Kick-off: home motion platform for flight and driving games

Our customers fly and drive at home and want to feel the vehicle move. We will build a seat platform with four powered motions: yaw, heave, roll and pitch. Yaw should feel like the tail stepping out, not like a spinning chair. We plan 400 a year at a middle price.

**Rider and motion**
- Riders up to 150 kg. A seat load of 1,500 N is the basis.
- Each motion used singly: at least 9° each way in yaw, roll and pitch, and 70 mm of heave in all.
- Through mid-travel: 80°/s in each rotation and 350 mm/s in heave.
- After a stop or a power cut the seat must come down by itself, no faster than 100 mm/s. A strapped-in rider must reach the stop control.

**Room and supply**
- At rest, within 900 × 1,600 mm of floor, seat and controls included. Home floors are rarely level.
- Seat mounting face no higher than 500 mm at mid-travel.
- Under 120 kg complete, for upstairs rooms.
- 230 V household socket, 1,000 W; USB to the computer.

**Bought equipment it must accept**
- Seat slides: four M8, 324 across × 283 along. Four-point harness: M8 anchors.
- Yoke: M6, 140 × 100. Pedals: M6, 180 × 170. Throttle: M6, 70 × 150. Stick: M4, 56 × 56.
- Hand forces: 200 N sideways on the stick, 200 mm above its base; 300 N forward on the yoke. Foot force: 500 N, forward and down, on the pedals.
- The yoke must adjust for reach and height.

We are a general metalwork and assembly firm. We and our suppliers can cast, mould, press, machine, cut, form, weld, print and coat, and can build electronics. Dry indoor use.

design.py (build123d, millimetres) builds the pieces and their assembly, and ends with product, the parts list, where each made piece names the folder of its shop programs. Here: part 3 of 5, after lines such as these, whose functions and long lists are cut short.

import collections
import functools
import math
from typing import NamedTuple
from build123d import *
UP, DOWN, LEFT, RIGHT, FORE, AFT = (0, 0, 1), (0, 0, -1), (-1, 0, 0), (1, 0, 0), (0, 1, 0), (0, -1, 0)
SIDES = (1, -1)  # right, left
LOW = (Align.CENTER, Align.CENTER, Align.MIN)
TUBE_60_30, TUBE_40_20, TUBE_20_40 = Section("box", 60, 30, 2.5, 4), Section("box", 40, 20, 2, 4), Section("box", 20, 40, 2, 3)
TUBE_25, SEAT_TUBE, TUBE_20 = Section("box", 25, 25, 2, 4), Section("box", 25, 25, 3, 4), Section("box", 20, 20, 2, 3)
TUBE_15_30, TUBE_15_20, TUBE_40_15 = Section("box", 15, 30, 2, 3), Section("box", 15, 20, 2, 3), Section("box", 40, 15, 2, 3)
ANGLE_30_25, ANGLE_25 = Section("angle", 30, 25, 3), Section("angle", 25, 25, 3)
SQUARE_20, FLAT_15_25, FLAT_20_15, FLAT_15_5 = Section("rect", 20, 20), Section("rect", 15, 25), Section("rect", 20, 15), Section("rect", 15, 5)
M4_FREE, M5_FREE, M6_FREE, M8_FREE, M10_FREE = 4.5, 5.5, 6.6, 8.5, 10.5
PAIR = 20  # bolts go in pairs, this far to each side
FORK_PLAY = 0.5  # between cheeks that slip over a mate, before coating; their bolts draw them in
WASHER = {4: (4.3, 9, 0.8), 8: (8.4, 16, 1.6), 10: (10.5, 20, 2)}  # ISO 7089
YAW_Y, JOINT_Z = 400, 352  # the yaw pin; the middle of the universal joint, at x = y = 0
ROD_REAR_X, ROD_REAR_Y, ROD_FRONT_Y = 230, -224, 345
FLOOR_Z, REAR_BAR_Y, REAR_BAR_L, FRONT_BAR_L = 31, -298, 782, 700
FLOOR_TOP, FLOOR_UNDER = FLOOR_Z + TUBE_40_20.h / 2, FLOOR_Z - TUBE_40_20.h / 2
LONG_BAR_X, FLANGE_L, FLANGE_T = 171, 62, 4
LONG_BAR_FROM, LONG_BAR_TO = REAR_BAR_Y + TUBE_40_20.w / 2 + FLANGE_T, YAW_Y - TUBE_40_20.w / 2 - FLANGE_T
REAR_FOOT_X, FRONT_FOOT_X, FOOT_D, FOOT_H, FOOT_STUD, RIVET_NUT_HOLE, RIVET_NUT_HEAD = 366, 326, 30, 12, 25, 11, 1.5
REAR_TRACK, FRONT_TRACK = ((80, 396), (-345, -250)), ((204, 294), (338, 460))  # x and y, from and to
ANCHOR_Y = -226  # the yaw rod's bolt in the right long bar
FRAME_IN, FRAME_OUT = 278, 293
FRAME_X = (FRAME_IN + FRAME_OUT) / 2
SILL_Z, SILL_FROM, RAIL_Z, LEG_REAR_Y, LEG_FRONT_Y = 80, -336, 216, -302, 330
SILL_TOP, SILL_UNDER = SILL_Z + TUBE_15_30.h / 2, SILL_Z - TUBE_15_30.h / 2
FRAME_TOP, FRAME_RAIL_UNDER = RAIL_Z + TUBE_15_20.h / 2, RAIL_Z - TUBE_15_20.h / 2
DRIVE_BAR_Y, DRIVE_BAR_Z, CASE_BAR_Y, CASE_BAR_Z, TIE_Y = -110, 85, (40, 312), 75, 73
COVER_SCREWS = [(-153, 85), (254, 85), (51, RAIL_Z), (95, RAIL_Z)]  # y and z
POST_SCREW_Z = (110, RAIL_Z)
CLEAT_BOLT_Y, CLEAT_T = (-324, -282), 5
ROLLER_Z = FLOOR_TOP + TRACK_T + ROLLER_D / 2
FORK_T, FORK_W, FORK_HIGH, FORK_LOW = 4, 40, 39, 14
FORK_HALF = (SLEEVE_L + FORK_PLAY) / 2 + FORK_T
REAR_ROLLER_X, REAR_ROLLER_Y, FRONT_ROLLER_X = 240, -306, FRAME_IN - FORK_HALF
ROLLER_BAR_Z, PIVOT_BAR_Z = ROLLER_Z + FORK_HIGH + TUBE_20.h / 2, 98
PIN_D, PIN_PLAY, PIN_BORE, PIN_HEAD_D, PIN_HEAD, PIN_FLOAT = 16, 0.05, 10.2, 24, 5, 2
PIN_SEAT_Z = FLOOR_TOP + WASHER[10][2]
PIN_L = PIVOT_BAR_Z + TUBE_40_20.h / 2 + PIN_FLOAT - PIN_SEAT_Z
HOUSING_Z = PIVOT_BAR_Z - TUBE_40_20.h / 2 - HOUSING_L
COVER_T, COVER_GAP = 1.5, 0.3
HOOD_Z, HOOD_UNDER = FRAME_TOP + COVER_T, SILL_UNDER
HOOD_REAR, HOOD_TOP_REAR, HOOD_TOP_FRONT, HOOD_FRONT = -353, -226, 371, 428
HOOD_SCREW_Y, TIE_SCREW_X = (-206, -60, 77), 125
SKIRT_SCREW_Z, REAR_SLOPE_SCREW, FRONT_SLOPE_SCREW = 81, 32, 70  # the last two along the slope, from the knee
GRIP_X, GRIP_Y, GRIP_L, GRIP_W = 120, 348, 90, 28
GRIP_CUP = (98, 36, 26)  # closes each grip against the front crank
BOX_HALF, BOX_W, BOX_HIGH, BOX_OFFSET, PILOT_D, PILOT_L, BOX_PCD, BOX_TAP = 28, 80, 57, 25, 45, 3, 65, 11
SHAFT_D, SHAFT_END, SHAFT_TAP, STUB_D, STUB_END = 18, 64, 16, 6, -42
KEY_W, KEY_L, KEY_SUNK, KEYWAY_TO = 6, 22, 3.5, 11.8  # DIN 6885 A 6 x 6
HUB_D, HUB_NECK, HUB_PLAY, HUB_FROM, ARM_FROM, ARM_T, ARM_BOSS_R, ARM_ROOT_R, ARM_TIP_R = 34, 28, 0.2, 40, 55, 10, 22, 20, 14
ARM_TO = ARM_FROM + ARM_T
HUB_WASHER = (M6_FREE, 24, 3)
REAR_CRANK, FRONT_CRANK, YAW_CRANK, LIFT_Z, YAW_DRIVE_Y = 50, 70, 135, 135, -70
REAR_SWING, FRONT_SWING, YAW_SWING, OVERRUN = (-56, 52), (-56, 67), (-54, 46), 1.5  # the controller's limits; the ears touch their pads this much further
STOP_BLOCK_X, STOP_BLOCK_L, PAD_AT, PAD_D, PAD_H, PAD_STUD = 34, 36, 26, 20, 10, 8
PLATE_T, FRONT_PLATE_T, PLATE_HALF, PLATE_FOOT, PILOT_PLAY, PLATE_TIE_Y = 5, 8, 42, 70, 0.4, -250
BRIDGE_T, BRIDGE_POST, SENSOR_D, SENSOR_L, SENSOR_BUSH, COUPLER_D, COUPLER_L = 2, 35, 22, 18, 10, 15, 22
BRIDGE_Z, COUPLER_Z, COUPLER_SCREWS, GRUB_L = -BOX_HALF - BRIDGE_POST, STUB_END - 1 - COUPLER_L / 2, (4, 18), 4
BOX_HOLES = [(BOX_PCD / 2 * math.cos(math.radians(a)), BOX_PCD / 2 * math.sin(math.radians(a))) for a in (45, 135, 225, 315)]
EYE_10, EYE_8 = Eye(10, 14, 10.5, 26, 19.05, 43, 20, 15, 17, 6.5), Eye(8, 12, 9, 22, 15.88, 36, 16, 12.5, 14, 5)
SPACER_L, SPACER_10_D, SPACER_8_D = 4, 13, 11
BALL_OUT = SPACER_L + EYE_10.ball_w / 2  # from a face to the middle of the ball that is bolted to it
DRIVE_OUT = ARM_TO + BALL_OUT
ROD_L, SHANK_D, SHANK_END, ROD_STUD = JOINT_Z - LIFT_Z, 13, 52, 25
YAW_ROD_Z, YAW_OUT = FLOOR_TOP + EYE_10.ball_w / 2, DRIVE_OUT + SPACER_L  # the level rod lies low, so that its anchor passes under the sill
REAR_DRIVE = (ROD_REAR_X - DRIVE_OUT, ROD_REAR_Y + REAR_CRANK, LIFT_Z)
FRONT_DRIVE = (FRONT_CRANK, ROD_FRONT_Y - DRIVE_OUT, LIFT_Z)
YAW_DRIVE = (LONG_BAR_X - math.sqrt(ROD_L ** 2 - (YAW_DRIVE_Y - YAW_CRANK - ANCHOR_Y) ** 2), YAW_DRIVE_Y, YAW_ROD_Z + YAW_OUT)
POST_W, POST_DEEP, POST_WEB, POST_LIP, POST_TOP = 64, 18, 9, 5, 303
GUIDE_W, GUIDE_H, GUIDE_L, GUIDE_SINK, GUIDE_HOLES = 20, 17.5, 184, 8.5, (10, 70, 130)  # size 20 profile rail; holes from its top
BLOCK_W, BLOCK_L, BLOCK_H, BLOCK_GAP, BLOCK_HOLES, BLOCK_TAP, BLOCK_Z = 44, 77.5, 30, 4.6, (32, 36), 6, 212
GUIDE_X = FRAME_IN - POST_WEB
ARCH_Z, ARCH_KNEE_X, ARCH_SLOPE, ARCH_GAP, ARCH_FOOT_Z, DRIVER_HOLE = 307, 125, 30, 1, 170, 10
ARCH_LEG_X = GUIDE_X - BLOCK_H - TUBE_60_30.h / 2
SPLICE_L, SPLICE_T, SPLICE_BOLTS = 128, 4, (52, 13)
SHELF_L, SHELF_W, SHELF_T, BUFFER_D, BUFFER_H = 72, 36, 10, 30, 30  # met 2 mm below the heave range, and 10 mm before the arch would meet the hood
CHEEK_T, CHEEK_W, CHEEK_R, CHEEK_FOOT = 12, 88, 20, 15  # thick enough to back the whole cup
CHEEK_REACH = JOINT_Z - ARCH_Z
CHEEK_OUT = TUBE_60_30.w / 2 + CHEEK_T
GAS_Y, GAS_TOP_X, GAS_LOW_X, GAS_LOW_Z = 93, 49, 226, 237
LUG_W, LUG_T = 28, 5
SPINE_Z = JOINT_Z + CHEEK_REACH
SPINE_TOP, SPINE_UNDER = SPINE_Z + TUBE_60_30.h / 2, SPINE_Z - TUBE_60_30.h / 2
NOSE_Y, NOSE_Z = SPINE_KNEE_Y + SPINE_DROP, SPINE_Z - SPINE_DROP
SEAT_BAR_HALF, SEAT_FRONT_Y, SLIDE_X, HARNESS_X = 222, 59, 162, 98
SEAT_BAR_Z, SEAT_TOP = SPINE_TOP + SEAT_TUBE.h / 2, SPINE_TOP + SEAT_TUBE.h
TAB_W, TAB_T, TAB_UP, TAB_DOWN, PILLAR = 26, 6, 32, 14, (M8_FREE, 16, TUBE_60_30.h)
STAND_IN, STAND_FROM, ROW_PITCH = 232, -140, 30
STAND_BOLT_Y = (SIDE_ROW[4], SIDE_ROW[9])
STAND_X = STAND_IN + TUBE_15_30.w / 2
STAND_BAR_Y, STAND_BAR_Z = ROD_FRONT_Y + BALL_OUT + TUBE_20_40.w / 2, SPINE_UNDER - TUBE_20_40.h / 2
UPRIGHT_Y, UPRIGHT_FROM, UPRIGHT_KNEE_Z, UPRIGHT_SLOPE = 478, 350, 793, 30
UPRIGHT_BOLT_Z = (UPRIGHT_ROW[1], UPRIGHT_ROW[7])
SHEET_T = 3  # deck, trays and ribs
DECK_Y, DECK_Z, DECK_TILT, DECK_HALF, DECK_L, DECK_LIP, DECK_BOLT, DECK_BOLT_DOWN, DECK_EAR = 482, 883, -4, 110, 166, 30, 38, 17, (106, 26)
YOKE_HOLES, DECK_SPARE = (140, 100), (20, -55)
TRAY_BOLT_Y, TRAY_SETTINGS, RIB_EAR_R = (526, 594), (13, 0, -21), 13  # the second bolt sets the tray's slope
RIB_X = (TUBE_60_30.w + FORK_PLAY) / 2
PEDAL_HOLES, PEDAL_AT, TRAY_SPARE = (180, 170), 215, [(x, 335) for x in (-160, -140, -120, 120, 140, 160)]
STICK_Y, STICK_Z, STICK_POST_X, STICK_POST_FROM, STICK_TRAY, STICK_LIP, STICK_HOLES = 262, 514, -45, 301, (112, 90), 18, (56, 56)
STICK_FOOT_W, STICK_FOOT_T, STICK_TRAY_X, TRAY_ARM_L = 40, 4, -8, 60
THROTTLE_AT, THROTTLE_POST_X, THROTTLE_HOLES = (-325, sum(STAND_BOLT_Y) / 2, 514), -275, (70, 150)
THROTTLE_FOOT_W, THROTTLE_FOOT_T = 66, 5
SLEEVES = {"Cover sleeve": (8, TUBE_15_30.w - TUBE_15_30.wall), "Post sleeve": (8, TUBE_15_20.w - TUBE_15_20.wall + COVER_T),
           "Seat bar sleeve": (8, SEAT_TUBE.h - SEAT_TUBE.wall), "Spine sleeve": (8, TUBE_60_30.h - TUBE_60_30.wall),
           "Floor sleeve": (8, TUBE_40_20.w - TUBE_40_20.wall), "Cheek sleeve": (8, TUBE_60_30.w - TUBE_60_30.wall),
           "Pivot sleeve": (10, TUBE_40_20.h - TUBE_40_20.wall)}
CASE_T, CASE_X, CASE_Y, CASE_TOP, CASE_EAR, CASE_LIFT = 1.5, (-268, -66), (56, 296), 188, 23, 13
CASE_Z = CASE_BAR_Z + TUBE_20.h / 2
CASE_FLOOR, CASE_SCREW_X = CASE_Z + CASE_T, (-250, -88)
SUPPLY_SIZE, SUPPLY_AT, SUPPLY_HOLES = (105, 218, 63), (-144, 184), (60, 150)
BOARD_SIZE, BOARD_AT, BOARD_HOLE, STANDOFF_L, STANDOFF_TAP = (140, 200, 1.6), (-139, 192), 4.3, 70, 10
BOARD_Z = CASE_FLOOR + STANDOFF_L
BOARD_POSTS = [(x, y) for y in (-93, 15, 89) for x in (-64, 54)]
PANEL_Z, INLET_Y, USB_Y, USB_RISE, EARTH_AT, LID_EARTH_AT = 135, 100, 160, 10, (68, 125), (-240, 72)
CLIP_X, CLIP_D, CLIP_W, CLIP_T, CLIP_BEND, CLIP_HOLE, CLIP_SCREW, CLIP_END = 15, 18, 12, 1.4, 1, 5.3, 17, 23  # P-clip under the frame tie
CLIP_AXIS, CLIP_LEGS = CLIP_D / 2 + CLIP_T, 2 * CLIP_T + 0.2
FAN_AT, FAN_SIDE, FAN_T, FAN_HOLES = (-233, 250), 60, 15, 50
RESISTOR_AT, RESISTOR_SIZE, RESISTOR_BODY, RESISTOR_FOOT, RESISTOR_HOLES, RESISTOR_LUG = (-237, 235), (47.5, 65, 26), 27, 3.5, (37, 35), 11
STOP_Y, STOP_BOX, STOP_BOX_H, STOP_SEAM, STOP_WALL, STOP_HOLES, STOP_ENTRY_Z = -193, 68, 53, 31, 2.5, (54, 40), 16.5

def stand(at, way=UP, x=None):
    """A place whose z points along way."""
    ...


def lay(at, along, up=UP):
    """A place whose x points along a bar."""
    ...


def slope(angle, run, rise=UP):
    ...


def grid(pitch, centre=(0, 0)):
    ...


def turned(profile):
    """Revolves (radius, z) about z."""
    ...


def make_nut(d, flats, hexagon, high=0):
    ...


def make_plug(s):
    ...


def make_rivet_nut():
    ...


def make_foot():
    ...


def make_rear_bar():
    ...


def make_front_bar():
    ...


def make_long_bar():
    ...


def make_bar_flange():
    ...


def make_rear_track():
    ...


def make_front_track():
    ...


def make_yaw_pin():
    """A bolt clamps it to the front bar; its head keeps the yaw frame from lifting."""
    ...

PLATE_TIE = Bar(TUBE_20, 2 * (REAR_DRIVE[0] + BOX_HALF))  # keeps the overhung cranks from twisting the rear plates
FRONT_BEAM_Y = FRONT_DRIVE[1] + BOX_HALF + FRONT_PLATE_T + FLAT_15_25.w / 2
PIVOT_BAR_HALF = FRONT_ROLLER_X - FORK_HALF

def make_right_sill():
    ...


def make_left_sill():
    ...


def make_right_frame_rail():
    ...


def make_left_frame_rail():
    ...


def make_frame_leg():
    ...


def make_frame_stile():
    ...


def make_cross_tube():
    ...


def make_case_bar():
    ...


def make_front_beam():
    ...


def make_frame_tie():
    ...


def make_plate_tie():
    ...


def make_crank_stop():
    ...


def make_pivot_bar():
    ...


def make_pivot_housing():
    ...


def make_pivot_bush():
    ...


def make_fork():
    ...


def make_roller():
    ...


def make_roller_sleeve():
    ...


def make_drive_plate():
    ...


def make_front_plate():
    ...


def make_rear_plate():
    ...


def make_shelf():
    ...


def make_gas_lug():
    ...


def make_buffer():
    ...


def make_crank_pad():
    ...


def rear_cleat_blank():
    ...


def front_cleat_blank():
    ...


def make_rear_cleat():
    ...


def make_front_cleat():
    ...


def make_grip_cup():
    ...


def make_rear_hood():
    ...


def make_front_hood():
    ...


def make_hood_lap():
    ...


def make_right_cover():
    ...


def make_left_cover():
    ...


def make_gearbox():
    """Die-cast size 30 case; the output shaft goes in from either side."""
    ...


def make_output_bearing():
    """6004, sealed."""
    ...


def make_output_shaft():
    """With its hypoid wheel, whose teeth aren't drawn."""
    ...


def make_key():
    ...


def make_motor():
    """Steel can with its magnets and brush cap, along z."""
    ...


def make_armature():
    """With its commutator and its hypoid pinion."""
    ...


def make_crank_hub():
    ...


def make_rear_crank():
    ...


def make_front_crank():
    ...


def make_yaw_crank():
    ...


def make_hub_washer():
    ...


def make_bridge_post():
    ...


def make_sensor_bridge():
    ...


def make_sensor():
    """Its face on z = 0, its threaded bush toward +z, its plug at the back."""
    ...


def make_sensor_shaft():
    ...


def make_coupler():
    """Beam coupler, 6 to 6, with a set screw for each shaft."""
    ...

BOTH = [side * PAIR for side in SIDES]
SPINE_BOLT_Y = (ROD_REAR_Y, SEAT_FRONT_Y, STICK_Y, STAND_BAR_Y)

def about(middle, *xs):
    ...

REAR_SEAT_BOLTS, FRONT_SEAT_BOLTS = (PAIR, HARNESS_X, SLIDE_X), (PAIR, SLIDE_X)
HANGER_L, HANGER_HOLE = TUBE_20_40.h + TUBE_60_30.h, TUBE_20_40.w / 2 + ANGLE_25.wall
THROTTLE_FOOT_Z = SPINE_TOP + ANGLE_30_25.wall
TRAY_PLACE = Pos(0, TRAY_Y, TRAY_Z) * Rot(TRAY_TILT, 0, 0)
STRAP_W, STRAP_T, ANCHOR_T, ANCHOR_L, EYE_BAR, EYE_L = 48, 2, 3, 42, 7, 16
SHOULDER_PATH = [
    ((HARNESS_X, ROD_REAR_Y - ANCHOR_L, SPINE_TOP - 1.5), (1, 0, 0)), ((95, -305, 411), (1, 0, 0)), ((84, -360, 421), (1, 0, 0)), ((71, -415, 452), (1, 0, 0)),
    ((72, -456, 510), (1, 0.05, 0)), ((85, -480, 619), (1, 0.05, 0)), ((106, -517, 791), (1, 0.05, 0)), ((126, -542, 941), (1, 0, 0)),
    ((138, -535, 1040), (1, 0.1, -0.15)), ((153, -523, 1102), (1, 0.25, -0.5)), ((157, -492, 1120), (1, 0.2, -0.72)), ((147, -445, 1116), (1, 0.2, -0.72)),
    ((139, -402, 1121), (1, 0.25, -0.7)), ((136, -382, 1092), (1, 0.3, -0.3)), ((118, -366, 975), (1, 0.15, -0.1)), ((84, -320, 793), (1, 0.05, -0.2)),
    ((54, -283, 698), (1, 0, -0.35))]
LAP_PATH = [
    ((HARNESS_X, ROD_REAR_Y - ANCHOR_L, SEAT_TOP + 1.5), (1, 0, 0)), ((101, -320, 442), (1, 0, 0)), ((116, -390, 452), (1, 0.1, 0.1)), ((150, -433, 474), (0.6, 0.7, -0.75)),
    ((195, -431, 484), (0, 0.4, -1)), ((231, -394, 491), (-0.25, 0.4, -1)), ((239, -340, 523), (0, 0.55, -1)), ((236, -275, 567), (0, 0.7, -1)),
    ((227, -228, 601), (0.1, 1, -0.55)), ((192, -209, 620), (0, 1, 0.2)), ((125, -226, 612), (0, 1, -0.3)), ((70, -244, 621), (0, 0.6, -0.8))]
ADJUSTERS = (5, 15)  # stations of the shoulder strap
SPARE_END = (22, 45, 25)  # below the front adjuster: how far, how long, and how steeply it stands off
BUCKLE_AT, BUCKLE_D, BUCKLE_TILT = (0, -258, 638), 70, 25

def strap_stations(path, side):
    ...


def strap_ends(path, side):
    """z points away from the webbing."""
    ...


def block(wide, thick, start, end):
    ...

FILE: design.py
def make_strap(path, side, tail=None):
    """Sewn to a loop at each end."""
    loop = block(STRAP_W + 1, ANCHOR_T + 2 * STRAP_T, -2 * STRAP_T, EYE_BAR + STRAP_T) - block(STRAP_W + 2, ANCHOR_T, 0, EYE_BAR)
    with BuildPart() as strap:
        for run, station in [strap_stations(length, side) for length in (path, tail) if length]:
            count = round(run[-1] / 20)
            add(Solid.make_loft([Wire.make_rect(STRAP_W, STRAP_T, station(STRAP_T + (run[-1] - 2 * STRAP_T) * k / count)) for k in range(count + 1)]))
        add([end * loop for end in strap_ends(path, side)])
        if path is SHOULDER_PATH:
            run, station = strap_stations(path, side)
            add(Location(station(run[ADJUSTERS[1]] + SPARE_END[0])) * Rot(side * SPARE_END[2], 0, 0) * block(STRAP_W - 2, STRAP_T, 0, SPARE_END[1]))
    return strap.part


def strap_eye():
    return block(STRAP_W + 10, ANCHOR_T, 0, EYE_L) - block(STRAP_W + 2, ANCHOR_T, EYE_BAR, EYE_BAR + 2 * STRAP_T)


def make_adjuster():
    """Lies on the webbing, which runs along z."""
    with BuildPart() as adjuster:
        with BuildSketch(Plane.XZ):
            RectangleRounded(STRAP_W + 16, 34, 5)
            RectangleRounded(STRAP_W + 3, 22, 2, mode=Mode.SUBTRACT)
        extrude(amount=5, both=True)
        Box(STRAP_W + 1, STRAP_T, 40, mode=Mode.SUBTRACT)
    return adjuster.part


def make_anchor():
    with BuildPart() as anchor:
        with BuildSketch():
            Polygon((-STRAP_W / 2 - 5, EYE_L - ANCHOR_L), (STRAP_W / 2 + 5, EYE_L - ANCHOR_L), (12, 0), (-12, 0), align=None)
            Circle(12)
            Circle(M8_FREE / 2, mode=Mode.SUBTRACT)
        extrude(amount=ANCHOR_T)
        add(stand((0, -ANCHOR_L, ANCHOR_T / 2), FORE) * strap_eye())
    return anchor.part


def make_buckle():
    """A rotary buckle with the four straps' tongues in it."""
    face = stand(BUCKLE_AT, slope(BUCKLE_TILT, FORE))
    with BuildPart() as buckle:
        with Locations(face):
            Cylinder(BUCKLE_D / 2, 22)
        chamfer(buckle.edges().filter_by(GeomType.CIRCLE), 4)
        with Locations(face * Pos(0, 0, 11)):
            Box(48, 14, 12)
        for end in [strap_ends(path, side)[1] for path in (SHOULDER_PATH, LAP_PATH) for side in SIDES]:
            neck = Plane(end).offset(EYE_L)
            root = Plane(neck.origin + (Vector(BUCKLE_AT) - neck.origin) * 0.7, x_dir=neck.x_dir, z_dir=neck.z_dir)
            add([end * strap_eye(), Solid.make_loft([Wire.make_rect(w, ANCHOR_T, plane) for w, plane in ((STRAP_W + 10, neck), (14, root))], ruled=True)])
    return buckle.part


# Yoke, on the deck's top
YOKE_PANEL = [(-137, 10), (-37, 10), (-60, 128), (-113, 130)]
YOKE_HALF, YOKE_END, YOKE_SEAM_Z, YOKE_SHAFT_Z, YOKE_SHAFT_D = 135, 106, 21, 74, 16
YOKE_HUB = [(-305, 60, 54, 86), (-296, 66, 44, 98), (-272, 72, 40, 117), (-256, 66, 42, 120)]  # y, half width, under, top
YOKE_HORN = [(55, -274, 68, 30, 34), (100, -268, 68, 22, 28), (128, -264, 75, 22, 28), (121, -266, 100, 22, 31), (107, -266, 130, 23, 33), (94, -263, 160, 21, 30),
             (91, -256, 176, 26, 42), (91, -258, 190, 20, 20)]  # x, y, z, width, depth


def oval(plane, wide, deep):
    with BuildSketch(plane) as section:
        RectangleRounded(wide, deep, 0.36 * min(wide, deep))
    return section.sketch.face().outer_wire()


def make_yoke_base():
    face = Plane((0, *YOKE_PANEL[0]), x_dir=RIGHT, z_dir=(0, YOKE_PANEL[0][1] - YOKE_PANEL[3][1], YOKE_PANEL[3][0] - YOKE_PANEL[0][0]))
    with BuildPart() as base:
        with BuildSketch(Plane.YZ):
            Polygon(*YOKE_PANEL, align=None)
        extrude(amount=YOKE_HALF, both=True)
        fillet(base.edges(), 3)
        with BuildSketch(Plane.XZ.offset(-YOKE_END)):
            with BuildLine():
                Spline((-124, 10), (-112, 75), (-62, 116), (0, 122), (62, 116), (112, 75), (124, 10))
                Line((124, 10), (-124, 10))
            make_face()
        extrude(amount=YOKE_END + 70)
        Box(208, 206, 11, align=LOW)
        with Locations(stand((0, YOKE_END, YOKE_SHAFT_Z), FORE)):
            Cylinder(13, 10)
        with Locations(*[(side * 88, YOKE_END, 18) for side in SIDES]):
            Box(34, 30, 16, mode=Mode.SUBTRACT)
        cells = [(11.3 * i, 13 * (j + i % 2 / 2)) for i in range(-10, 11) for j in range(1, 9)]
        with BuildSketch(face):  # honeycomb grille
            with Locations(*[(x, y) for x, y in cells if math.hypot(x / 122, (y - 30) / 82) < 1 and y > (18 if 0 < x < 80 else 48)
                             and math.hypot(x, y - 65) > 26 and math.hypot(x - 104, y - 48) > 24]):
                RegularPolygon(5.5, 6)
        extrude(amount=-2, mode=Mode.SUBTRACT)
        with BuildSketch(face):  # seam round the grille
            with Locations((0, 30)):
                Ellipse(131, 90)
                Ellipse(129.5, 88.5, mode=Mode.SUBTRACT)
            split(bisect_by=Plane.XZ.offset(-13), keep=Keep.BOTTOM)
        extrude(amount=-1, mode=Mode.SUBTRACT)
        with BuildSketch(Plane.XY.offset(YOKE_SEAM_Z)):  # seam above the panel's sill
            with Locations((0, -90)):
                Rectangle(2 * YOKE_HALF + 2, 100)
            with Locations((0, -82)):
                Rectangle(2 * YOKE_HALF - 2, 103, mode=Mode.SUBTRACT)
        extrude(amount=1.5, mode=Mode.SUBTRACT)
        with Locations(*[(side * 72, -103, 5) for side in SIDES]):  # pockets for the desk clamps
            Box(32, 24, 6, mode=Mode.SUBTRACT)
        with Locations(face):
            with Locations((104, 48)):  # ignition switch
                Cylinder(16, 8)
                Box(8, 30, 30, rotation=(0, 0, 35))
            with Locations(*[(x, y) for x in range(-112, -20, 18) for y in (20, 34)]):  # light switches
                Box(7, 7, 22)
        with Locations(stand((0, -100, YOKE_SHAFT_Z), AFT)):
            Cylinder(YOKE_SHAFT_D / 2, 50, align=LOW, mode=Mode.SUBTRACT)
        with Locations(*[(x, y, 0) for x, y in grid(YOKE_HOLES)]):
            Cylinder(3, 12, align=LOW, mode=Mode.SUBTRACT)
    return base.part


def make_yoke_shaft():
    return turned([(0, 0), (YOKE_SHAFT_D / 2, 0), (YOKE_SHAFT_D / 2, 155), (0, 155)])


def make_yoke_handle():
    with BuildPart() as handle:
        add(Solid.make_loft([Wire.make_polygon([(side * x, y, z) for side in SIDES for x, z in
                                                ((half - 22, low), (half, low + 12), (half, high - 14), (half - 18, high))[::side]]) for y, half, low, high in YOKE_HUB], ruled=True))
        for side in SIDES:
            spots = [Vector(side * x, y, z) for x, y, z, w, d in YOKE_HORN]
            ways = [(spots[min(k + 1, len(spots) - 1)] - spot).normalized() + (spot - spots[max(k - 1, 0)]).normalized() if 0 < k < len(spots) - 2 else
                    Vector(UP if k else (side, 0, 0)) for k, spot in enumerate(spots)]
            add(Solid.make_loft([oval(Plane(spot, x_dir=(way.Z, 0, -way.X), z_dir=(way.X, 0, way.Z)), *row[3:])
                                 for spot, way, row in zip(spots, ways, YOKE_HORN)], ruled=True))
            with Locations(stand((side * 91, -273, 176), (0, -1, 0.5))):  # hat switch
                Cylinder(6, 14)
            with Locations(*[stand((side * x, y, z), (0, -1, 0.5)) for x, y, z in ((91, -269, 186), (98, -275, 165), (87, -275, 165))]):  # buttons
                Cylinder(3.5, 10)
        with Locations(stand((0, -260, YOKE_SHAFT_Z), FORE)):
            Cylinder(25, 22, align=LOW)
        with Locations(stand((0, -255, YOKE_SHAFT_Z), FORE)):
            Cylinder(YOKE_SHAFT_D / 2, 30, align=LOW, mode=Mode.SUBTRACT)
    return handle.part


# Rudder pedals, on the tray's top
PEDAL_X, PEDAL_W = 70, 86
PEDAL_SIDE = [(82, 52), (92, 44), (150, 62), (195, 84), (250, 128), (282, 168), (274, 176), (236, 134), (166, 102), (112, 66)]
PEDAL_BASE = [(40, 0), (352, 0), (346, 66), (285, 68), (136, 22), (46, 12)]
PEDAL_TREADS = [((100, 60.5), 25), ((166, 102), 29), ((262, 163), 48)]  # place and slope


def make_pedal_base():
    with BuildPart() as base:
        with BuildSketch(Plane.YZ):
            Polygon(*PEDAL_BASE, align=None)
        extrude(amount=122, both=True)
        with BuildSketch():
            with BuildLine():
                Polyline((122, 285), (122, 40), (-122, 40), (-122, 285))
                ThreePointArc((-122, 285), (0, 350), (122, 285))
            make_face()
        extrude(amount=80, mode=Mode.INTERSECT)
        with Locations((0, 165, 12)):
            Box(216, 210, 70, align=LOW, mode=Mode.SUBTRACT)
        with BuildSketch(Plane.YZ):  # windows in the side walls
            Polygon((150, 13), (176, 13), (174, 26), (152, 19), align=None)
            Polygon((198, 13), (232, 13), (222, 40), (200, 33), align=None)
        extrude(amount=125, both=True, mode=Mode.SUBTRACT)
        with Locations(*[(side * PEDAL_X, 185, 10) for side in SIDES]):  # carriages
            Box(56, 50, 52, align=LOW)
        with Locations(*[stand((side * PEDAL_X + x, 165, 14), FORE) for side in SIDES for x in (-18, 18)]):  # their slide rails
            Cylinder(4.5, 216)
        with Locations(*[(x, y, 0) for x, y in grid(PEDAL_HOLES, (0, PEDAL_AT))]):
            Cylinder(3, 10.5, align=LOW, mode=Mode.SUBTRACT)
    return base.part


def make_pedal():
    with BuildPart() as pedal:
        with BuildSketch(Plane.YZ) as side:
            Polygon(*PEDAL_SIDE, align=None)
            fillet(side.vertices(), 3)
        extrude(amount=PEDAL_W / 2, both=True)
        with BuildSketch(Plane((0, 182, 105), x_dir=RIGHT, z_dir=slope(122, FORE))):
            RectangleRounded(PEDAL_W + 0.5, 236, 26)
        extrude(amount=60, both=True, mode=Mode.INTERSECT)
        with BuildSketch(Plane((0, 182, 105), x_dir=RIGHT, z_dir=slope(122, FORE))):
            with Locations((0, 72)):
                SlotOverall(42, 14)
            for x, y, turn in ((0, 30, 90), (-24, 32, 65), (24, 32, 115), (0, -52, 90), (-24, -54, 115), (24, -54, 65)):
                with Locations((x, y)):
                    SlotOverall(36, 12, rotation=turn)
        extrude(amount=60, both=True, mode=Mode.SUBTRACT)
        with Locations((0, 185, 62)):
            Box(40, 24, 26, align=LOW)
        with Locations(stand((0, 179, 88), RIGHT)):
            Cylinder(9, PEDAL_W + 4)
        for (y, z), angle in PEDAL_TREADS:
            with Locations(Pos(0, y, z) * Rot(angle, 0, 0)):
                with Locations((0, 0, -3)):
                    Box(PEDAL_W - 10, 18, 12, align=LOW, mode=Mode.SUBTRACT)
    return pedal.part


def make_pedal_tread():
    with BuildPart() as tread:
        with Locations((0, 0, -3)):
            Box(PEDAL_W - 10, 18, 5, align=LOW)
    return tread.part


# Stick and throttle, on their trays
STICK_GRIP = [(132, 0, 38, 42), (165, 2, 36, 42), (200, 9, 34, 40), (222, 18, 40, 56), (250, 26, 46, 56), (272, 30, 44, 36), (281, 34, 30, 18)]  # z, y, width, depth


def make_stick():
    with BuildPart() as stick:
        with BuildSketch():
            RectangleRounded(92, 92, 30)
        extrude(amount=69)
        chamfer(stick.faces().sort_by(Axis.Z)[-1].edges(), 3)
        add(turned([(0, 60), (26, 60), (26, 76), (12, 80), (12, 88), (23, 88), (23, 102), (10, 102), (10, 112), (22, 112), (22, 129), (0, 129)]))
        with BuildSketch(Plane.XY.offset(128)):  # hand rest
            with Locations((6, 0)):
                Ellipse(40, 42)
        extrude(amount=5)
        add(Solid.make_loft([oval(Plane((0, y, z)), w, d) for z, y, w, d in STICK_GRIP], ruled=True))
        with Locations(Pos(0, 55, 256) * Rot(-33, 0, 0)):  # head
            Box(36, 68, 22)
        with Locations((0, 44, 222)):  # trigger
            Box(12, 14, 30)
        with Locations((0, 35, 120)):  # brake lever
            Box(10, 36, 10)
        with Locations((0, 50, 140)):
            Box(14, 6, 52)
        with Locations(*[stand((x, y, z), (0, -1, 0.5)) for x, y, z in ((-9, -1, 250), (11, 0, 246), (9, 11, 268))]):  # hat switches
            Cylinder(7, 16)
        with Locations(stand((-13, 10, 270), (0, -1, 0.5)), stand((18, 70, 245), RIGHT), stand((-21, 8, 208), LEFT)):  # buttons
            Cylinder(6, 14)
        with Locations(*[(x, y, 0) for x, y in grid(STICK_HOLES)]):
            Cylinder(2, 10, align=LOW, mode=Mode.SUBTRACT)
    return stick.part


def make_throttle():
    with BuildPart() as throttle:
        Box(150, 230, 76, align=LOW)
        fillet(throttle.edges().filter_by(Axis.Z), 10)
        with Locations((-20, -10, 70), (20, -10, 70)):
            Box(10, 26, 90, align=LOW)
        with BuildPart() as grip:
            with BuildSketch(Plane.YZ) as side:
                Polygon((-42, 150), (8, 150), (8, 205), (22, 212), (20, 247), (-25, 245), (-46, 195), align=None)
                fillet(side.vertices(), 6)
            extrude(amount=33, both=True)
        with Locations(*[stand((33, -18, z), RIGHT) for z in (172, 198, 226)]):
            Cylinder(9, 12)
        with Locations(*[stand((x, 22, 226), FORE) for x in (-16, 14)]):
            Cylinder(7, 24)
        with Locations(*[(x, y, 76) for x in (-50, -25, 25, 50) for y in (-95, -70, 70, 95)]):
            Cylinder(2.5, 30)
        with Locations(*[(x, y, 0) for x, y in grid(THROTTLE_HOLES)]):
            Cylinder(3, 12, align=LOW, mode=Mode.SUBTRACT)
    return throttle.part

# ---------------------------------------------------------------- Places and fixings


class Drive(NamedTuple):
    """frame: z along the output, x along the motor. flipped: the case lies the other way up."""
    name: str
    frame: Location
    flipped: bool
    crank: float
    swing: tuple
    far_end: tuple
    far_axis: tuple
    overhang: float = DRIVE_OUT
    plate_t: float = PLATE_T

    @property
    def case(self):
        return self.frame * Rot(180 * self.flipped, 0, 0)

    @property
    def plate(self):
        return self.case * Pos(0, 0, -BOX_HALF - self.plate_t if self.flipped else BOX_HALF) * Rot(0, 0, -90 * (self.name == "yaw"))

    @property
    def stop(self):
        return self.frame * lay((STOP_BLOCK_X, 0, BOX_HALF + self.plate_t), UP, RIGHT)

    @property
    def pads(self):
        return [self.stop * stand((PAD_AT, side * FLAT_20_15.w / 2, 0), (0, side, 0)) for side in SIDES]

    @property
    def motor(self):
        return self.case * stand((0, BOX_OFFSET, 0), RIGHT)

    @property
    def bridge(self):
        return self.frame * Rot(0, 0, 45)

    @property
    def out(self):
        return way_of(self.frame)

    @property
    def near_end(self):
        return spot(self.frame, -self.crank, 0, self.overhang)

    @property
    def eyes(self):
        return eyes(self.near_end, self.out, self.far_end, self.far_axis)


def spot(place, *at):
    return tuple(round(v, 4) for v in (place * Pos(*at)).position)


def way_of(place):
    return tuple(round(v, 6) + 0.0 for v in place.z_axis.direction)


def back(way):
    return tuple(-v + 0.0 for v in way)


def eyes(a, a_axis, b, b_axis):
    """The places of two rod ends whose shanks point at each other."""
    return [stand(at, Vector(at) - Vector(other), Vector(axis).cross(Vector(at) - Vector(other))) for at, axis, other in ((a, a_axis, b), (b, b_axis, a))]


def beside(eye, size, side):
    """On a ball's face, pointing away from it."""
    return eye * stand((0, side * size.ball_w / 2, 0), (0, side, 0))


DRIVES = [Drive("right", stand(REAR_DRIVE, RIGHT), False, REAR_CRANK, REAR_SWING, (ROD_REAR_X, ROD_REAR_Y, JOINT_Z), RIGHT),
          Drive("left", stand((-REAR_DRIVE[0], *REAR_DRIVE[1:]), LEFT), True, REAR_CRANK, back(REAR_SWING[::-1]), (-ROD_REAR_X, ROD_REAR_Y, JOINT_Z), LEFT),
          Drive("front", stand(FRONT_DRIVE, FORE), True, FRONT_CRANK, FRONT_SWING, (0, ROD_FRONT_Y, JOINT_Z), AFT, plate_t=FRONT_PLATE_T),
          Drive("yaw", stand(YAW_DRIVE, DOWN, FORE), False, YAW_CRANK, YAW_SWING, (LONG_BAR_X, ANCHOR_Y, YAW_ROD_Z), UP, YAW_OUT)]
EYE_SPACERS = [*[beside(eye, EYE_10, side) for d in DRIVES[:3] for eye in d.eyes for side in (-1, 1)],
               *[beside(DRIVES[3].eyes[0], EYE_10, -1) * Pos(0, 0, z) for z in (0, SPACER_L)]]
GAS_ENDS = [((side * GAS_TOP_X, GAS_Y, SEAT_BAR_Z), (side * GAS_LOW_X, GAS_Y, GAS_LOW_Z)) for side in SIDES]
GAS_EYES = [eyes(top, FORE, low, FORE) for top, low in GAS_ENDS]
AXLES = [*[stand((side * REAR_ROLLER_X, REAR_ROLLER_Y, ROLLER_Z), (side * REAR_ROLLER_X, REAR_ROLLER_Y - YAW_Y, 0), UP) for side in SIDES],
         *[stand((side * FRONT_ROLLER_X, YAW_Y, ROLLER_Z), (side, 0, 0), UP) for side in SIDES]]
CHEEKS = [*[stand((0, side * TUBE_60_30.w / 2, JOINT_Z), (0, side, 0), (-side, 0, 0)) for side in SIDES],
          *[stand((side * TUBE_60_30.w / 2, 0, JOINT_Z), (side, 0, 0), (0, -side, 0)) for side in SIDES]]
FEET = [(side * x, y) for x, y in ((REAR_FOOT_X, REAR_BAR_Y), (FRONT_FOOT_X, YAW_Y)) for side in SIDES]
REAR_CLEATS = [stand((side * FRAME_X, HOOD_REAR + COVER_T, SKIRT_SCREW_Z), FORE, LEFT) for side in SIDES]
FRONT_CLEATS = [stand((side * FRAME_X, HOOD_FRONT - COVER_T, SKIRT_SCREW_Z), AFT) for side in SIDES]
DECK_PLACE = Pos(0, DECK_Y, DECK_Z) * Rot(DECK_TILT, 0, 0)
INLET_PLACE, USB_PLACE = (stand((CASE_X[0], y, z), LEFT, AFT) for y, z in ((INLET_Y, PANEL_Z), (USB_Y, PANEL_Z + USB_RISE)))
STOP_BOX_PLACE = Pos(THROTTLE_AT) * Pos(0, STOP_Y)
STOP_PLACE, GLAND_PLACE = STOP_BOX_PLACE * Pos(0, 0, STOP_BOX_H), STOP_BOX_PLACE * stand((STOP_BOX / 2, 0, STOP_ENTRY_Z), RIGHT, UP)
BOARD_PLACE, CLIP_PLACE = Pos(*BOARD_AT, BOARD_Z), stand((CLIP_X, TIE_Y, RAIL_Z - TUBE_20.h / 2), DOWN)
HAUNCH_PLACE = lay((-ARCH_KNEE_X, 0, ARCH_Z), slope(ARCH_SLOPE, RIGHT), slope(90 + ARCH_SLOPE, RIGHT))
SEAT_BAR_TIE, SPINE_TIES = Pos(-135, ROD_REAR_Y, SEAT_BAR_Z), [lay((0, -120, SPINE_Z), FORE), HAUNCH_PLACE * Pos(-45, 0, 0)]
CORD_TIES = [lay((-110, YAW_Y, PIVOT_BAR_Z), LEFT), lay((-90, YAW_Y, FLOOR_Z), RIGHT, DOWN)]
TRAY_ARMS = [((x + side * TUBE_25.w / 2, y, z - SHEET_T - TUBE_20.h / 2), (side, 0, 0))
             for side, x, y, z in ((1, STICK_POST_X, STICK_Y, STICK_Z), (-1, THROTTLE_POST_X, *THROTTLE_AT[1:]))]
FAN_Z, HANGER_Y, ANCHOR_Z = CASE_TOP - CASE_T - FAN_T, STAND_BAR_Y + HANGER_HOLE, (SPINE_TOP - ANCHOR_T, SEAT_TOP)
SOCKET_SCREWS, BUTTON_SCREWS = "Cap screw", "Button screw"


class Fixing(NamedTuple):
    copy: str
    way: tuple
    travel: float


def book(hardware, name, places, travel):
    """Enters small parts; each comes from where its z points."""
    first = len(hardware[name]) + 1
    hardware[name] += places
    return [Fixing(f"{name}-{k}", way_of(place), travel) for k, place in enumerate(places, first)]


def screws(hardware, d, length, seats, kind=SOCKET_SCREWS, washer=False, further=5):
    under = book(hardware, f"Washer M{d}", seats, 10) if washer else []
    return under + book(hardware, f"{kind} M{d}x{length}", [seat * Pos(0, 0, WASHER[d][2] if washer else 0) for seat in seats], length + further)


def bolts(hardware, d, length, grip, seats, kind=SOCKET_SCREWS, washers=(True, True), nut="Lock nut"):
    """Through bolts with lock nuts; washers: under the head, under the nut."""
    first, second = (WASHER[d][2] * used for used in washers)
    far, proud = [seat * stand((0, 0, -grip), DOWN) for seat in seats], length - grip - first
    return [*screws(hardware, d, length, seats, kind, washers[0]), *(book(hardware, f"Washer M{d}", far, proud + 3) if second else []),
            *book(hardware, f"{nut} M{d}", [seat * Pos(0, 0, second) for seat in far], proud - second + 3)]


def sleeves(hardware, name, seats):
    """Crush sleeves, flush with these seats."""
    length = SLEEVES[name][1]
    return book(hardware, name, [seat * Pos(0, 0, -length) for seat in seats], length + 3)


def each(name, count):
    return [f"{name}-{k + 1}" for k in range(count)]


def ones(*names):
    return [f"{name}-1" for name in names]


def twos(*names):
    return [copy for name in names for copy in each(name, 2)]


def names(*fixings):
    return [fixing.copy for group in fixings for fixing in group]


def put(copies, way=UP, travel=60):
    return {"put": [copies] if isinstance(copies, str) else list(copies), "from": list(way), "travel": travel}


def put_by(copies, *path):
    return {"put": [copies] if isinstance(copies, str) else list(copies), "path": [list(move) for move in path]}


def put_sides(name, way=RIGHT, travel=60):
    """The right copy from this way, the left one from its mirror image."""
    return [put(f"{name}-{k}", (side * way[0], *way[1:]), travel) for k, side in enumerate(SIDES, 1)]


def fit(*fixings):
    """The steps that fit small parts: those of one kind that come the same way go in together."""
    steps = []
    for group in fixings:
        for k, fixing in enumerate(group):
            if k and (fixing.copy.split("-")[0], fixing.way) == (group[k - 1].copy.split("-")[0], group[k - 1].way):
                steps[-1]["put"].append(fixing.copy)
            else:
                steps.append(put(fixing.copy, fixing.way, fixing.travel))
    return steps


def tied(*copies):
    return {"put": list(copies), "in_place": "tied"}


def group(name, *steps):
    return {"group": name, "steps": list(steps)}


def thread(male, d, pitch, start, end):
    return {"male": male, "d": d, "pitch": pitch, "from": list(start), "to": list(end)}


def bought(name, material, finish, grams, *threads, **more):
    return {"bought": name, "material": material, "finish": finish, "grams": grams, **({"threads": list(threads)} if threads else {}), **more}


def cable(d, finish, start_way, end_way, *route):
    """A point may be paired with the way that the cable must run there; it lies on the yaw frame, or on the body last named before it."""
    body, bodies, points = "yaw frame", [], []
    for item in route:
        if isinstance(item, str):
            body = item
        else:
            bodies.append(body)
            points.append(item)
    spots = [point[0] if len(point) == 2 else point for point in points]
    ways = [start_way, *[point[1] if len(point) == 2 else tuple((Vector(b) - Vector(a)).normalized()) for a, point, b in zip(spots, points[1:], spots[2:])], end_way]
    return {"d": d, "finish": finish, "through": [[on, list(at), [round(v, 3) for v in way]] for on, at, way in zip(bodies, spots, ways)]}


if __name__ == "__main__":
    hardware = collections.defaultdict(list)
    screwed, bolted, sleeved = (functools.partial(enter, hardware) for enter in (screws, bolts, sleeves))
    BARE, NUT_WASHER = (False, False), (False, True)

    # Torques in N m: M4 1.5, M5 3, M6 6, M8 11 (8 through the 15 mm faces of sills, rails and uprights, whose side walls take the washers' load), M10 16, crank pins 30.
    # The heave guides hold by friction, so their seats are bare and their screws are class 10.9 or better: 8 on the M5 of rails and carriages, 16 on the posts' M8
    # The cheeks carry the seat's yaw torque by friction: they and their seats on arch and spine are bare, and their class 10.9 bolts take 30 against full-height nuts
    # Splice, posts and cheeks are tightened last, after the arch and the joint have been run through their travel and have set themselves in line.
    # What has no lock nut goes in with medium threadlocker (screws in tapped metal, weld nuts and rivet nuts, set screws, gas eyes)
    foot_nuts = book(hardware, "Thin nut M8", [stand((x, y, FLOOR_UNDER - RIVET_NUT_HEAD), DOWN) for x, y in FEET], 10)
    floor_seats = [stand((side * LONG_BAR_X + x, y + way * TUBE_40_20.w / 2, FLOOR_Z), (0, way, 0)) for y, way in ((REAR_BAR_Y, -1), (YAW_Y, 1)) for side in SIDES for x in BOTH]
    floor_bolts = sleeved("Floor sleeve", floor_seats) + bolted(8, 60, TUBE_40_20.w + FLANGE_T, floor_seats)
    pivots = ((0, YAW_Y), (LONG_BAR_X, ANCHOR_Y))
    pivot_sleeves = sleeved("Pivot sleeve", [Pos(x, y, FLOOR_TOP) for x, y in pivots])
    pivot_nuts = book(hardware, "Weld nut M10", [stand((x, y, FLOOR_UNDER), DOWN, FORE) for x, y in pivots], 10)
    pin_washer = book(hardware, "Washer M10", [Pos(0, YAW_Y, FLOOR_TOP)], 10)
    pin_bolt = screwed(10, 110, [Pos(0, YAW_Y, PIN_SEAT_Z + PIN_L + PIN_HEAD)])
    anchor_bolt = screwed(10, 45, [beside(DRIVES[3].eyes[1], EYE_10, 1)], BUTTON_SCREWS)

    side_nuts = book(hardware, "Weld nut M8", [stand((side * FRAME_IN, y, z), (-side, 0, 0)) for side in SIDES for y, z in COVER_SCREWS], 10)
    rail_nuts = book(hardware, "Weld nut M8", [stand((side * FRAME_X, y, FRAME_RAIL_UNDER), DOWN, FORE) for side in SIDES for y in BOTH], 10)
    rear_axles = bolted(8, 70, 2 * FORK_HALF, [axle * Pos(0, 0, FORK_HALF) for axle in AXLES[:2]])
    axle_seats = [axle * Pos(0, 0, FORK_HALF + TUBE_15_30.w) for axle in AXLES[2:]]
    front_axles = sleeved("Cover sleeve", axle_seats) + bolted(8, 80, 2 * FORK_HALF + TUBE_15_30.w, axle_seats, BUTTON_SCREWS, NUT_WASHER)
    cleat_nuts = book(hardware, "Weld nut M8", [stand((side * FRAME_X, y, SILL_TOP), UP, FORE) for side in SIDES for y in CLEAT_BOLT_Y], 10)
    cleat_bolts = screwed(8, 45, [stand((side * FRAME_X, y, SILL_UNDER - CLEAT_T), DOWN) for side in SIDES for y in CLEAT_BOLT_Y], washer=True)
    cover_seats, post_seats = ([stand((side * (FRAME_OUT + COVER_T), y, z), (side, 0, 0)) for side in SIDES for y, z in spots]
                               for spots in (COVER_SCREWS, [(0, z) for z in POST_SCREW_Z]))
    cover_sleeves = sleeved("Cover sleeve", [seat * Pos(0, 0, -COVER_T) for seat in cover_seats])
    cover_screws = screwed(8, 25, cover_seats, BUTTON_SCREWS)
    post_screws = sleeved("Post sleeve", post_seats) + screwed(8, 25, post_seats, BUTTON_SCREWS)
    hood_seats = [Pos(side * x, y, FRAME_TOP) for side in SIDES for x, y in [(TIE_SCREW_X, TIE_Y), *[(FRAME_X, y) for y in HOOD_SCREW_Y]]]
    case_seats, clip_seat = [Pos(x, y, CASE_Z) for x in CASE_SCREW_X for y in CASE_BAR_Y], CLIP_PLACE * Pos(CLIP_SCREW, 0, 0)
    flush_nuts = book(hardware, "Flush rivet nut", [*hood_seats, *case_seats[::2], clip_seat], 15)
    clip_screw = screwed(5, 16, [clip_seat * Pos(0, 0, CLIP_LEGS)], BUTTON_SCREWS)
    hood_screws = [*screwed(5, 16, [seat * Pos(0, 0, COVER_T) for seat in hood_seats], BUTTON_SCREWS),
                   *screwed(5, 8, [cleat * stand(b.at, back(b.along)) * Pos(0, 0, COVER_T) for cleats, bores in (
                       (REAR_CLEATS, rear_cleat_blank().bores), (FRONT_CLEATS, front_cleat_blank().bores)) for b in bores if b.tapped for cleat in cleats], BUTTON_SCREWS)]
    hood_bolts = screwed(8, 30, [Pos(x, y, HOOD_Z) for x, y in grid((2 * FRAME_X, 2 * PAIR))], BUTTON_SCREWS)

    box_screws = [screwed(6, length, [d.frame * Pos(x, y, BOX_HALF + d.plate_t) for x, y in BOX_HOLES], further=STOP_BLOCK_L) for d, length in zip(DRIVES, (14, 14, 16, 14))]
    bridge_screws = [screwed(6, 45, [d.bridge * stand((side * BOX_PCD / 2, 0, BRIDGE_Z - BRIDGE_T), DOWN) for side in SIDES]) for d in DRIVES]
    hub_screws = [screwed(6, 16, [d.frame * Pos(0, 0, ARM_TO + HUB_WASHER[2])]) for d in DRIVES]
    crank_pins = [screwed(10, 35, [d.frame * Pos(-d.crank, 0, ARM_TO + 2 * BALL_OUT)], washer=True) for d in DRIVES]
    rod_nuts = [book(hardware, "Thin nut M10", [eye * stand((0, 0, -EYE_10.reach), DOWN) for eye in d.eyes], ROD_STUD) for d in DRIVES]
    rod_bolts = [bolted(10, length, 2 * BALL_OUT + wall, [beside(d.eyes[1], EYE_10, 1) * Pos(0, 0, SPACER_L)], washers=BARE)
                 for d, length, wall in zip(DRIVES, (45, 45, 55), (TAB_T, TAB_T, TUBE_20_40.w))]

    guide_screws = screwed(5, 16, [stand((side * (GUIDE_X - GUIDE_H + GUIDE_SINK), 0, POST_TOP - down), (-side, 0, 0)) for side in SIDES for down in GUIDE_HOLES])
    block_screws = screwed(5, 8, [stand((side * (GUIDE_X - BLOCK_H - TUBE_60_30.wall), y, z), (-side, 0, 0)) for side in SIDES for y, z in grid(BLOCK_HOLES, (0, BLOCK_Z))], further=40)
    splice_spots = grid([2 * v for v in SPLICE_BOLTS])
    arch_sleeves = [*sleeved("Spine sleeve", [Pos(x, y, ARCH_Z + TUBE_60_30.h / 2) for x, y in splice_spots]),
                    *sleeved("Cheek sleeve", [stand((side * PAIR, -side * TUBE_60_30.w / 2, ARCH_Z), (0, -side, 0)) for side in SIDES])]
    splice_bolts = bolted(8, 45, TUBE_60_30.h + SPLICE_T, [stand((x, y, ARCH_Z - TUBE_60_30.h / 2 - SPLICE_T), DOWN) for x, y in splice_spots], washers=NUT_WASHER)
    roll_bolts, pitch_bolts = (bolted(8, 100, 2 * CHEEK_OUT, [cheek * Pos(x, -CHEEK_REACH, CHEEK_T) for x in BOTH], nut="Full lock nut") for cheek in CHEEKS[1:3])
    gas_seats = [[beside(eye, EYE_8, 1) * Pos(0, 0, SPACER_L) for eye in pair] for pair in GAS_EYES]
    gas_bolts = bolted(8, 70, GAS_Y + EYE_8.ball_w / 2 + SPACER_L - SEAT_FRONT_Y + SEAT_TUBE.w / 2, [top for top, low in gas_seats], washers=NUT_WASHER)
    lug_bolts = bolted(8, 35, EYE_8.ball_w + 2 * SPACER_L + LUG_T, [low for top, low in gas_seats], washers=BARE)

    spine_sleeves = [*sleeved("Spine sleeve", [Pos(x, y, SPINE_TOP) for y in SPINE_BOLT_Y for x in BOTH]),
                     *sleeved("Cheek sleeve", [stand((TUBE_60_30.w / 2, y, z), RIGHT) for ys, z in ((BOTH, SPINE_Z), (TRAY_BOLT_Y, NOSE_Z)) for y in ys])]
    seat_sleeves = sleeved("Seat bar sleeve", [Pos(x, y, SEAT_TOP) for y, xs in ((ROD_REAR_Y, REAR_SEAT_BOLTS), (SEAT_FRONT_Y, FRONT_SEAT_BOLTS)) for x in about(0, *xs)])
    stand_sleeves = [*sleeved("Floor sleeve", [Pos(x, STAND_BAR_Y, SPINE_UNDER) for x in BOTH]),
                     *sleeved("Pivot sleeve", [stand((0, STAND_BAR_Y + TUBE_20_40.w / 2, JOINT_Z), FORE)])]
    rear_bar_bolts = bolted(8, 90, SEAT_TOP - SPINE_UNDER + SQUARE_20.h, [Pos(x, ROD_REAR_Y, SEAT_TOP) for x in BOTH])
    front_bar_bolts = bolted(8, 70, SEAT_TOP - SPINE_UNDER, [Pos(x, SEAT_FRONT_Y, SEAT_TOP) for x in BOTH])
    stand_bar_bolts = bolted(8, 90, TUBE_60_30.h + TUBE_20_40.h, [Pos(x, STAND_BAR_Y, SPINE_TOP) for x in BOTH])
    stick_bolts = bolted(8, 55, TUBE_60_30.h + FORK_PLAY + 2 * STICK_FOOT_T, [Pos(x, STICK_Y, SPINE_TOP + STICK_FOOT_T) for x in BOTH])
    side_bolts = [fixing for side, length, top in zip(SIDES, (50, 55), (THROTTLE_FOOT_Z, THROTTLE_FOOT_Z + THROTTLE_FOOT_T))
                  for fixing in bolted(8, length, top - SPINE_UNDER, [Pos(side * STAND_X, y, top) for y in STAND_BOLT_Y])]
    hanger_seats = [stand((side * (STAND_IN + TUBE_15_30.w), STAND_BAR_Y, SPINE_Z), (side, 0, 0)) for side in SIDES]
    hanger_bolts = sleeved("Cover sleeve", hanger_seats) + bolted(8, 35, TUBE_15_30.w + ANGLE_25.wall, hanger_seats)
    upright_bolts = bolted(8, 60, TUBE_40_15.w + FLAT_15_5.h, [stand((side * STAND_X, UPRIGHT_Y + TUBE_40_15.w / 2, z), FORE) for side in SIDES for z in UPRIGHT_BOLT_Z])
    deck_bolts = bolted(8, 20, 2 * SHEET_T, [DECK_PLACE * stand((side * (DECK_HALF + SHEET_T), way * DECK_BOLT, -DECK_BOLT_DOWN), (side, 0, 0)) for side in SIDES for way in SIDES])
    tray_bolts = bolted(8, 80, 2 * (RIB_X + SHEET_T), [stand((RIB_X + SHEET_T, y, NOSE_Z), RIGHT) for y in TRAY_BOLT_Y])
    slide_screws = [*screwed(8, 90, [stand((side * SLIDE_X, ROD_REAR_Y, SPINE_UNDER - SQUARE_20.h), DOWN) for side in SIDES], washer=True),
                    *screwed(8, 40, [stand((side * SLIDE_X, SEAT_FRONT_Y, SPINE_TOP), DOWN) for side in SIDES], washer=True)]
    harness_bolts = bolted(8, 45, SEAT_TUBE.h + 2 * ANCHOR_T, [Pos(side * HARNESS_X, ROD_REAR_Y, SEAT_TOP + ANCHOR_T) for side in SIDES])
    yoke_screws, pedal_screws, throttle_screws = (screwed(6, 12, [place * stand((x, y, -SHEET_T), DOWN) for x, y in spots], further=40) for place, spots in (
        (DECK_PLACE, grid(YOKE_HOLES)), (TRAY_PLACE, grid(PEDAL_HOLES, (0, PEDAL_AT))), (Pos(THROTTLE_AT), grid(THROTTLE_HOLES))))
    stick_screws = screwed(4, 10, [stand((x, y, STICK_Z - SHEET_T), DOWN) for x, y in grid(STICK_HOLES, (0, STICK_Y))], further=25)

    case_screws = screwed(5, 16, [seat * Pos(0, 0, 2 * CASE_T) for seat in case_seats], BUTTON_SCREWS)
    supply_screws = screwed(4, 6, [stand((x, y, CASE_Z), DOWN) for x, y in grid(SUPPLY_HOLES, SUPPLY_AT)], BUTTON_SCREWS)
    standoff_screws = screwed(4, 8, [BOARD_PLACE * stand((x, y, CASE_Z - BOARD_Z), DOWN) for x, y in BOARD_POSTS], BUTTON_SCREWS)
    board_screws = screwed(4, 8, [BOARD_PLACE * Pos(x, y, BOARD_SIZE[2]) for x, y in BOARD_POSTS], BUTTON_SCREWS)
    resistor_bolts = bolted(4, 12, CASE_T + RESISTOR_FOOT, [stand((x, y, CASE_Z), DOWN, FORE) for x, y in grid(RESISTOR_HOLES, RESISTOR_AT)], BUTTON_SCREWS, BARE)
    stop_bolts = bolted(4, 12, STOP_WALL + SHEET_T, [STOP_BOX_PLACE * Pos(x, y, STOP_WALL) for x, y in grid(STOP_HOLES)[::3]], BUTTON_SCREWS, BARE)
    fan_bolts = bolted(4, 25, CASE_T + FAN_T, [Pos(x, y, CASE_TOP) for x, y in grid((FAN_HOLES, FAN_HOLES), FAN_AT)], BUTTON_SCREWS, BARE)
    earth_stud, lid_stud = (bolted(4, 12, CASE_T, [seat], BUTTON_SCREWS, NUT_WASHER) for seat in (stand((CASE_X[0], *EARTH_AT), LEFT), Pos(*LID_EARTH_AT, CASE_TOP)))

    strap_places = [station(run[k]) for run, station in (strap_stations(SHOULDER_PATH, side) for side in SIDES) for k in ADJUSTERS]

    assembly = Compound(children=[
        lay((-REAR_BAR_L / 2, REAR_BAR_Y, FLOOR_Z), RIGHT) * make_rear_bar(),  # Rear bar-1
        lay((-FRONT_BAR_L / 2, YAW_Y, FLOOR_Z), RIGHT) * make_front_bar(),  # Front bar-1
        *[lay((side * LONG_BAR_X, LONG_BAR_FROM, FLOOR_Z), FORE) * make_long_bar() for side in SIDES],  # Long bar
        *[stand((side * LONG_BAR_X, y, FLOOR_Z), way) * make_bar_flange() for side in SIDES for y, way in ((LONG_BAR_FROM, AFT), (LONG_BAR_TO, FORE))],  # Bar flange
        *[Pos(side * sum(REAR_TRACK[0]) / 2, sum(REAR_TRACK[1]) / 2, FLOOR_TOP) * make_rear_track() for side in SIDES],  # Rear track
        *[Pos(side * sum(FRONT_TRACK[0]) / 2, sum(FRONT_TRACK[1]) / 2, FLOOR_TOP) * make_front_track() for side in SIDES],  # Front track
        *[stand((side * long / 2, y, FLOOR_Z), (side, 0, 0)) * make_plug(TUBE_40_20) for long, y in ((REAR_BAR_L, REAR_BAR_Y), (FRONT_BAR_L, YAW_Y)) for side in SIDES],  # Floor plug
        *[stand((x, y, FLOOR_UNDER), DOWN) * make_rivet_nut() for x, y in FEET],  # Rivet nut
        *[Pos(x, y, 0) * make_foot() for x, y in FEET],  # Levelling foot
        Pos(0, YAW_Y, PIN_SEAT_Z) * make_yaw_pin(),  # Yaw pin-1

        lay((FRAME_X, SILL_FROM, SILL_Z), FORE) * make_right_sill(),  # Right sill-1
        lay((-FRAME_X, SILL_FROM, SILL_Z), FORE) * make_left_sill(),  # Left sill-1
        lay((FRAME_X, LEG_REAR_Y, RAIL_Z), FORE) * make_right_frame_rail(),  # Right frame rail-1
        lay((-FRAME_X, LEG_REAR_Y, RAIL_Z), FORE) * make_left_frame_rail(),  # Left frame rail-1
        *[lay((side * FRAME_X, y, SILL_TOP), UP, way) * make_frame_leg() for y, way in ((LEG_REAR_Y, AFT), (LEG_FRONT_Y, FORE)) for side in SIDES],  # Frame leg
        *[lay((side * FRAME_X, 0, SILL_TOP), UP, (0, -side, 0)) * make_frame_stile() for side in SIDES],  # Frame stile
        *[lay((-FRAME_IN, y, z), RIGHT) * make_cross_tube() for y, z in ((LEG_REAR_Y, ROLLER_BAR_Z), (DRIVE_BAR_Y, DRIVE_BAR_Z))],  # Cross tube
        lay((-FRAME_IN, CASE_BAR_Y[0], CASE_BAR_Z), RIGHT) * make_case_bar(),  # Case bar-1
        lay((-FRAME_IN, FRONT_BEAM_Y, CASE_Z - FLAT_15_25.h / 2), RIGHT) * make_front_beam(),  # Front beam-1
        lay((-FRAME_IN, TIE_Y, RAIL_Z), RIGHT) * make_frame_tie(),  # Frame tie-1
        lay((-PIVOT_BAR_HALF, YAW_Y, PIVOT_BAR_Z), RIGHT) * make_pivot_bar(),  # Pivot bar-1
        Pos(0, YAW_Y, HOUSING_Z) * make_pivot_housing(),  # Pivot housing-1
        Pos(0, YAW_Y, HOUSING_Z) * make_pivot_bush(),  # Pivot bush-1
        *[axle * stand((FORK_HIGH - FORK_T, 0, 0), RIGHT, UP) * make_fork() for axle in AXLES],  # Fork
        *[axle * make_roller() for axle in AXLES],  # Roller
        *[axle * make_roller_sleeve() for axle in AXLES],  # Roller sleeve
        *[d.plate * make_rear_plate() for d in DRIVES[:2]],  # Rear plate
        DRIVES[2].plate * make_front_plate(),  # Front plate-1
        DRIVES[3].plate * make_drive_plate(),  # Drive plate-1
        lay((-PLATE_TIE.length / 2, PLATE_TIE_Y, LIFT_Z), RIGHT) * make_plate_tie(),  # Plate tie-1
        *[d.stop * make_crank_stop() for d in DRIVES],  # Crank stop
        *[place * make_crank_pad() for d in DRIVES for place in d.pads],  # Crank pad
        *[lay((side * FRAME_IN, 0, SILL_TOP - SHELF_T), (side, 0, 0)) * make_shelf() for side in SIDES],  # Shelf
        *[Pos(side * ARCH_LEG_X, 0, SILL_TOP) * make_buffer() for side in SIDES],  # Buffer
        *[stand((side * GAS_LOW_X, TIE_Y + TUBE_20.w / 2, GAS_LOW_Z), AFT) * make_gas_lug() for side in SIDES],  # Gas lug
        *[place * make_rear_cleat() for place in REAR_CLEATS],  # Rear cleat
        *[place * make_front_cleat() for place in FRONT_CLEATS],  # Front cleat
        Pos(0, 0, FRAME_TOP) * make_rear_hood(),  # Rear hood-1
        Pos(0, 0, FRAME_TOP) * make_front_hood(),  # Front hood-1
        Pos(0, 0, FRAME_TOP - COVER_T) * make_hood_lap(),  # Hood lap-1
        *[Pos(side * GRIP_X, GRIP_Y, FRAME_TOP - GRIP_CUP[2]) * make_grip_cup() for side in SIDES],  # Grip cup
        stand((FRAME_OUT, 0, 0), RIGHT) * make_right_cover(),  # Right cover-1
        stand((-FRAME_OUT - COVER_T, 0, 0), RIGHT) * make_left_cover(),  # Left cover-1

        *[d.case * make_gearbox() for d in DRIVES],  # Gearbox
        *[d.frame * make_output_shaft() for d in DRIVES],  # Output shaft
        *[d.frame * stand((0, 0, side * 15), (0, 0, side)) * make_output_bearing() for d in DRIVES for side in SIDES],  # Output bearing
        *[d.motor * make_motor() for d in DRIVES],  # Motor
        *[d.motor * make_armature() for d in DRIVES],  # Armature

        *[d.frame * stand((SHAFT_D / 2 - KEY_SUNK, 0, (HUB_FROM + SHAFT_END) / 2), RIGHT, UP) * make_key() for d in DRIVES],  # Key
        *[d.frame * Pos(0, 0, HUB_FROM) * make_crank_hub() for d in DRIVES],  # Crank hub
        *[d.case * Pos(0, 0, -ARM_TO if d.flipped else ARM_FROM) * make_rear_crank() for d in DRIVES[:2]],  # Rear crank
        DRIVES[2].frame * Pos(0, 0, ARM_FROM) * make_front_crank(),  # Front crank-1
        DRIVES[3].frame * Pos(0, 0, ARM_FROM) * make_yaw_crank(),  # Yaw crank-1
        *[d.frame * Pos(0, 0, ARM_TO) * make_hub_washer() for d in DRIVES],  # Hub washer
        *[d.bridge * Pos(side * BOX_PCD / 2, 0, BRIDGE_Z) * make_bridge_post() for d in DRIVES for side in SIDES],  # Bridge post
        *[d.bridge * Pos(0, 0, BRIDGE_Z - BRIDGE_T) * make_sensor_bridge() for d in DRIVES],  # Sensor bridge
        *[d.frame * Pos(0, 0, BRIDGE_Z - BRIDGE_T) * make_sensor() for d in DRIVES],  # Angle sensor
        *[d.frame * Pos(0, 0, BRIDGE_Z - BRIDGE_T) * make_sensor_shaft() for d in DRIVES],  # Sensor shaft
        *[d.frame * Pos(0, 0, BRIDGE_Z) * make_nut(SENSOR_BUSH, 12, 2) for d in DRIVES],  # Sensor nut
        *[d.frame * Pos(0, 0, COUPLER_Z) * make_coupler() for d in DRIVES],  # Coupler
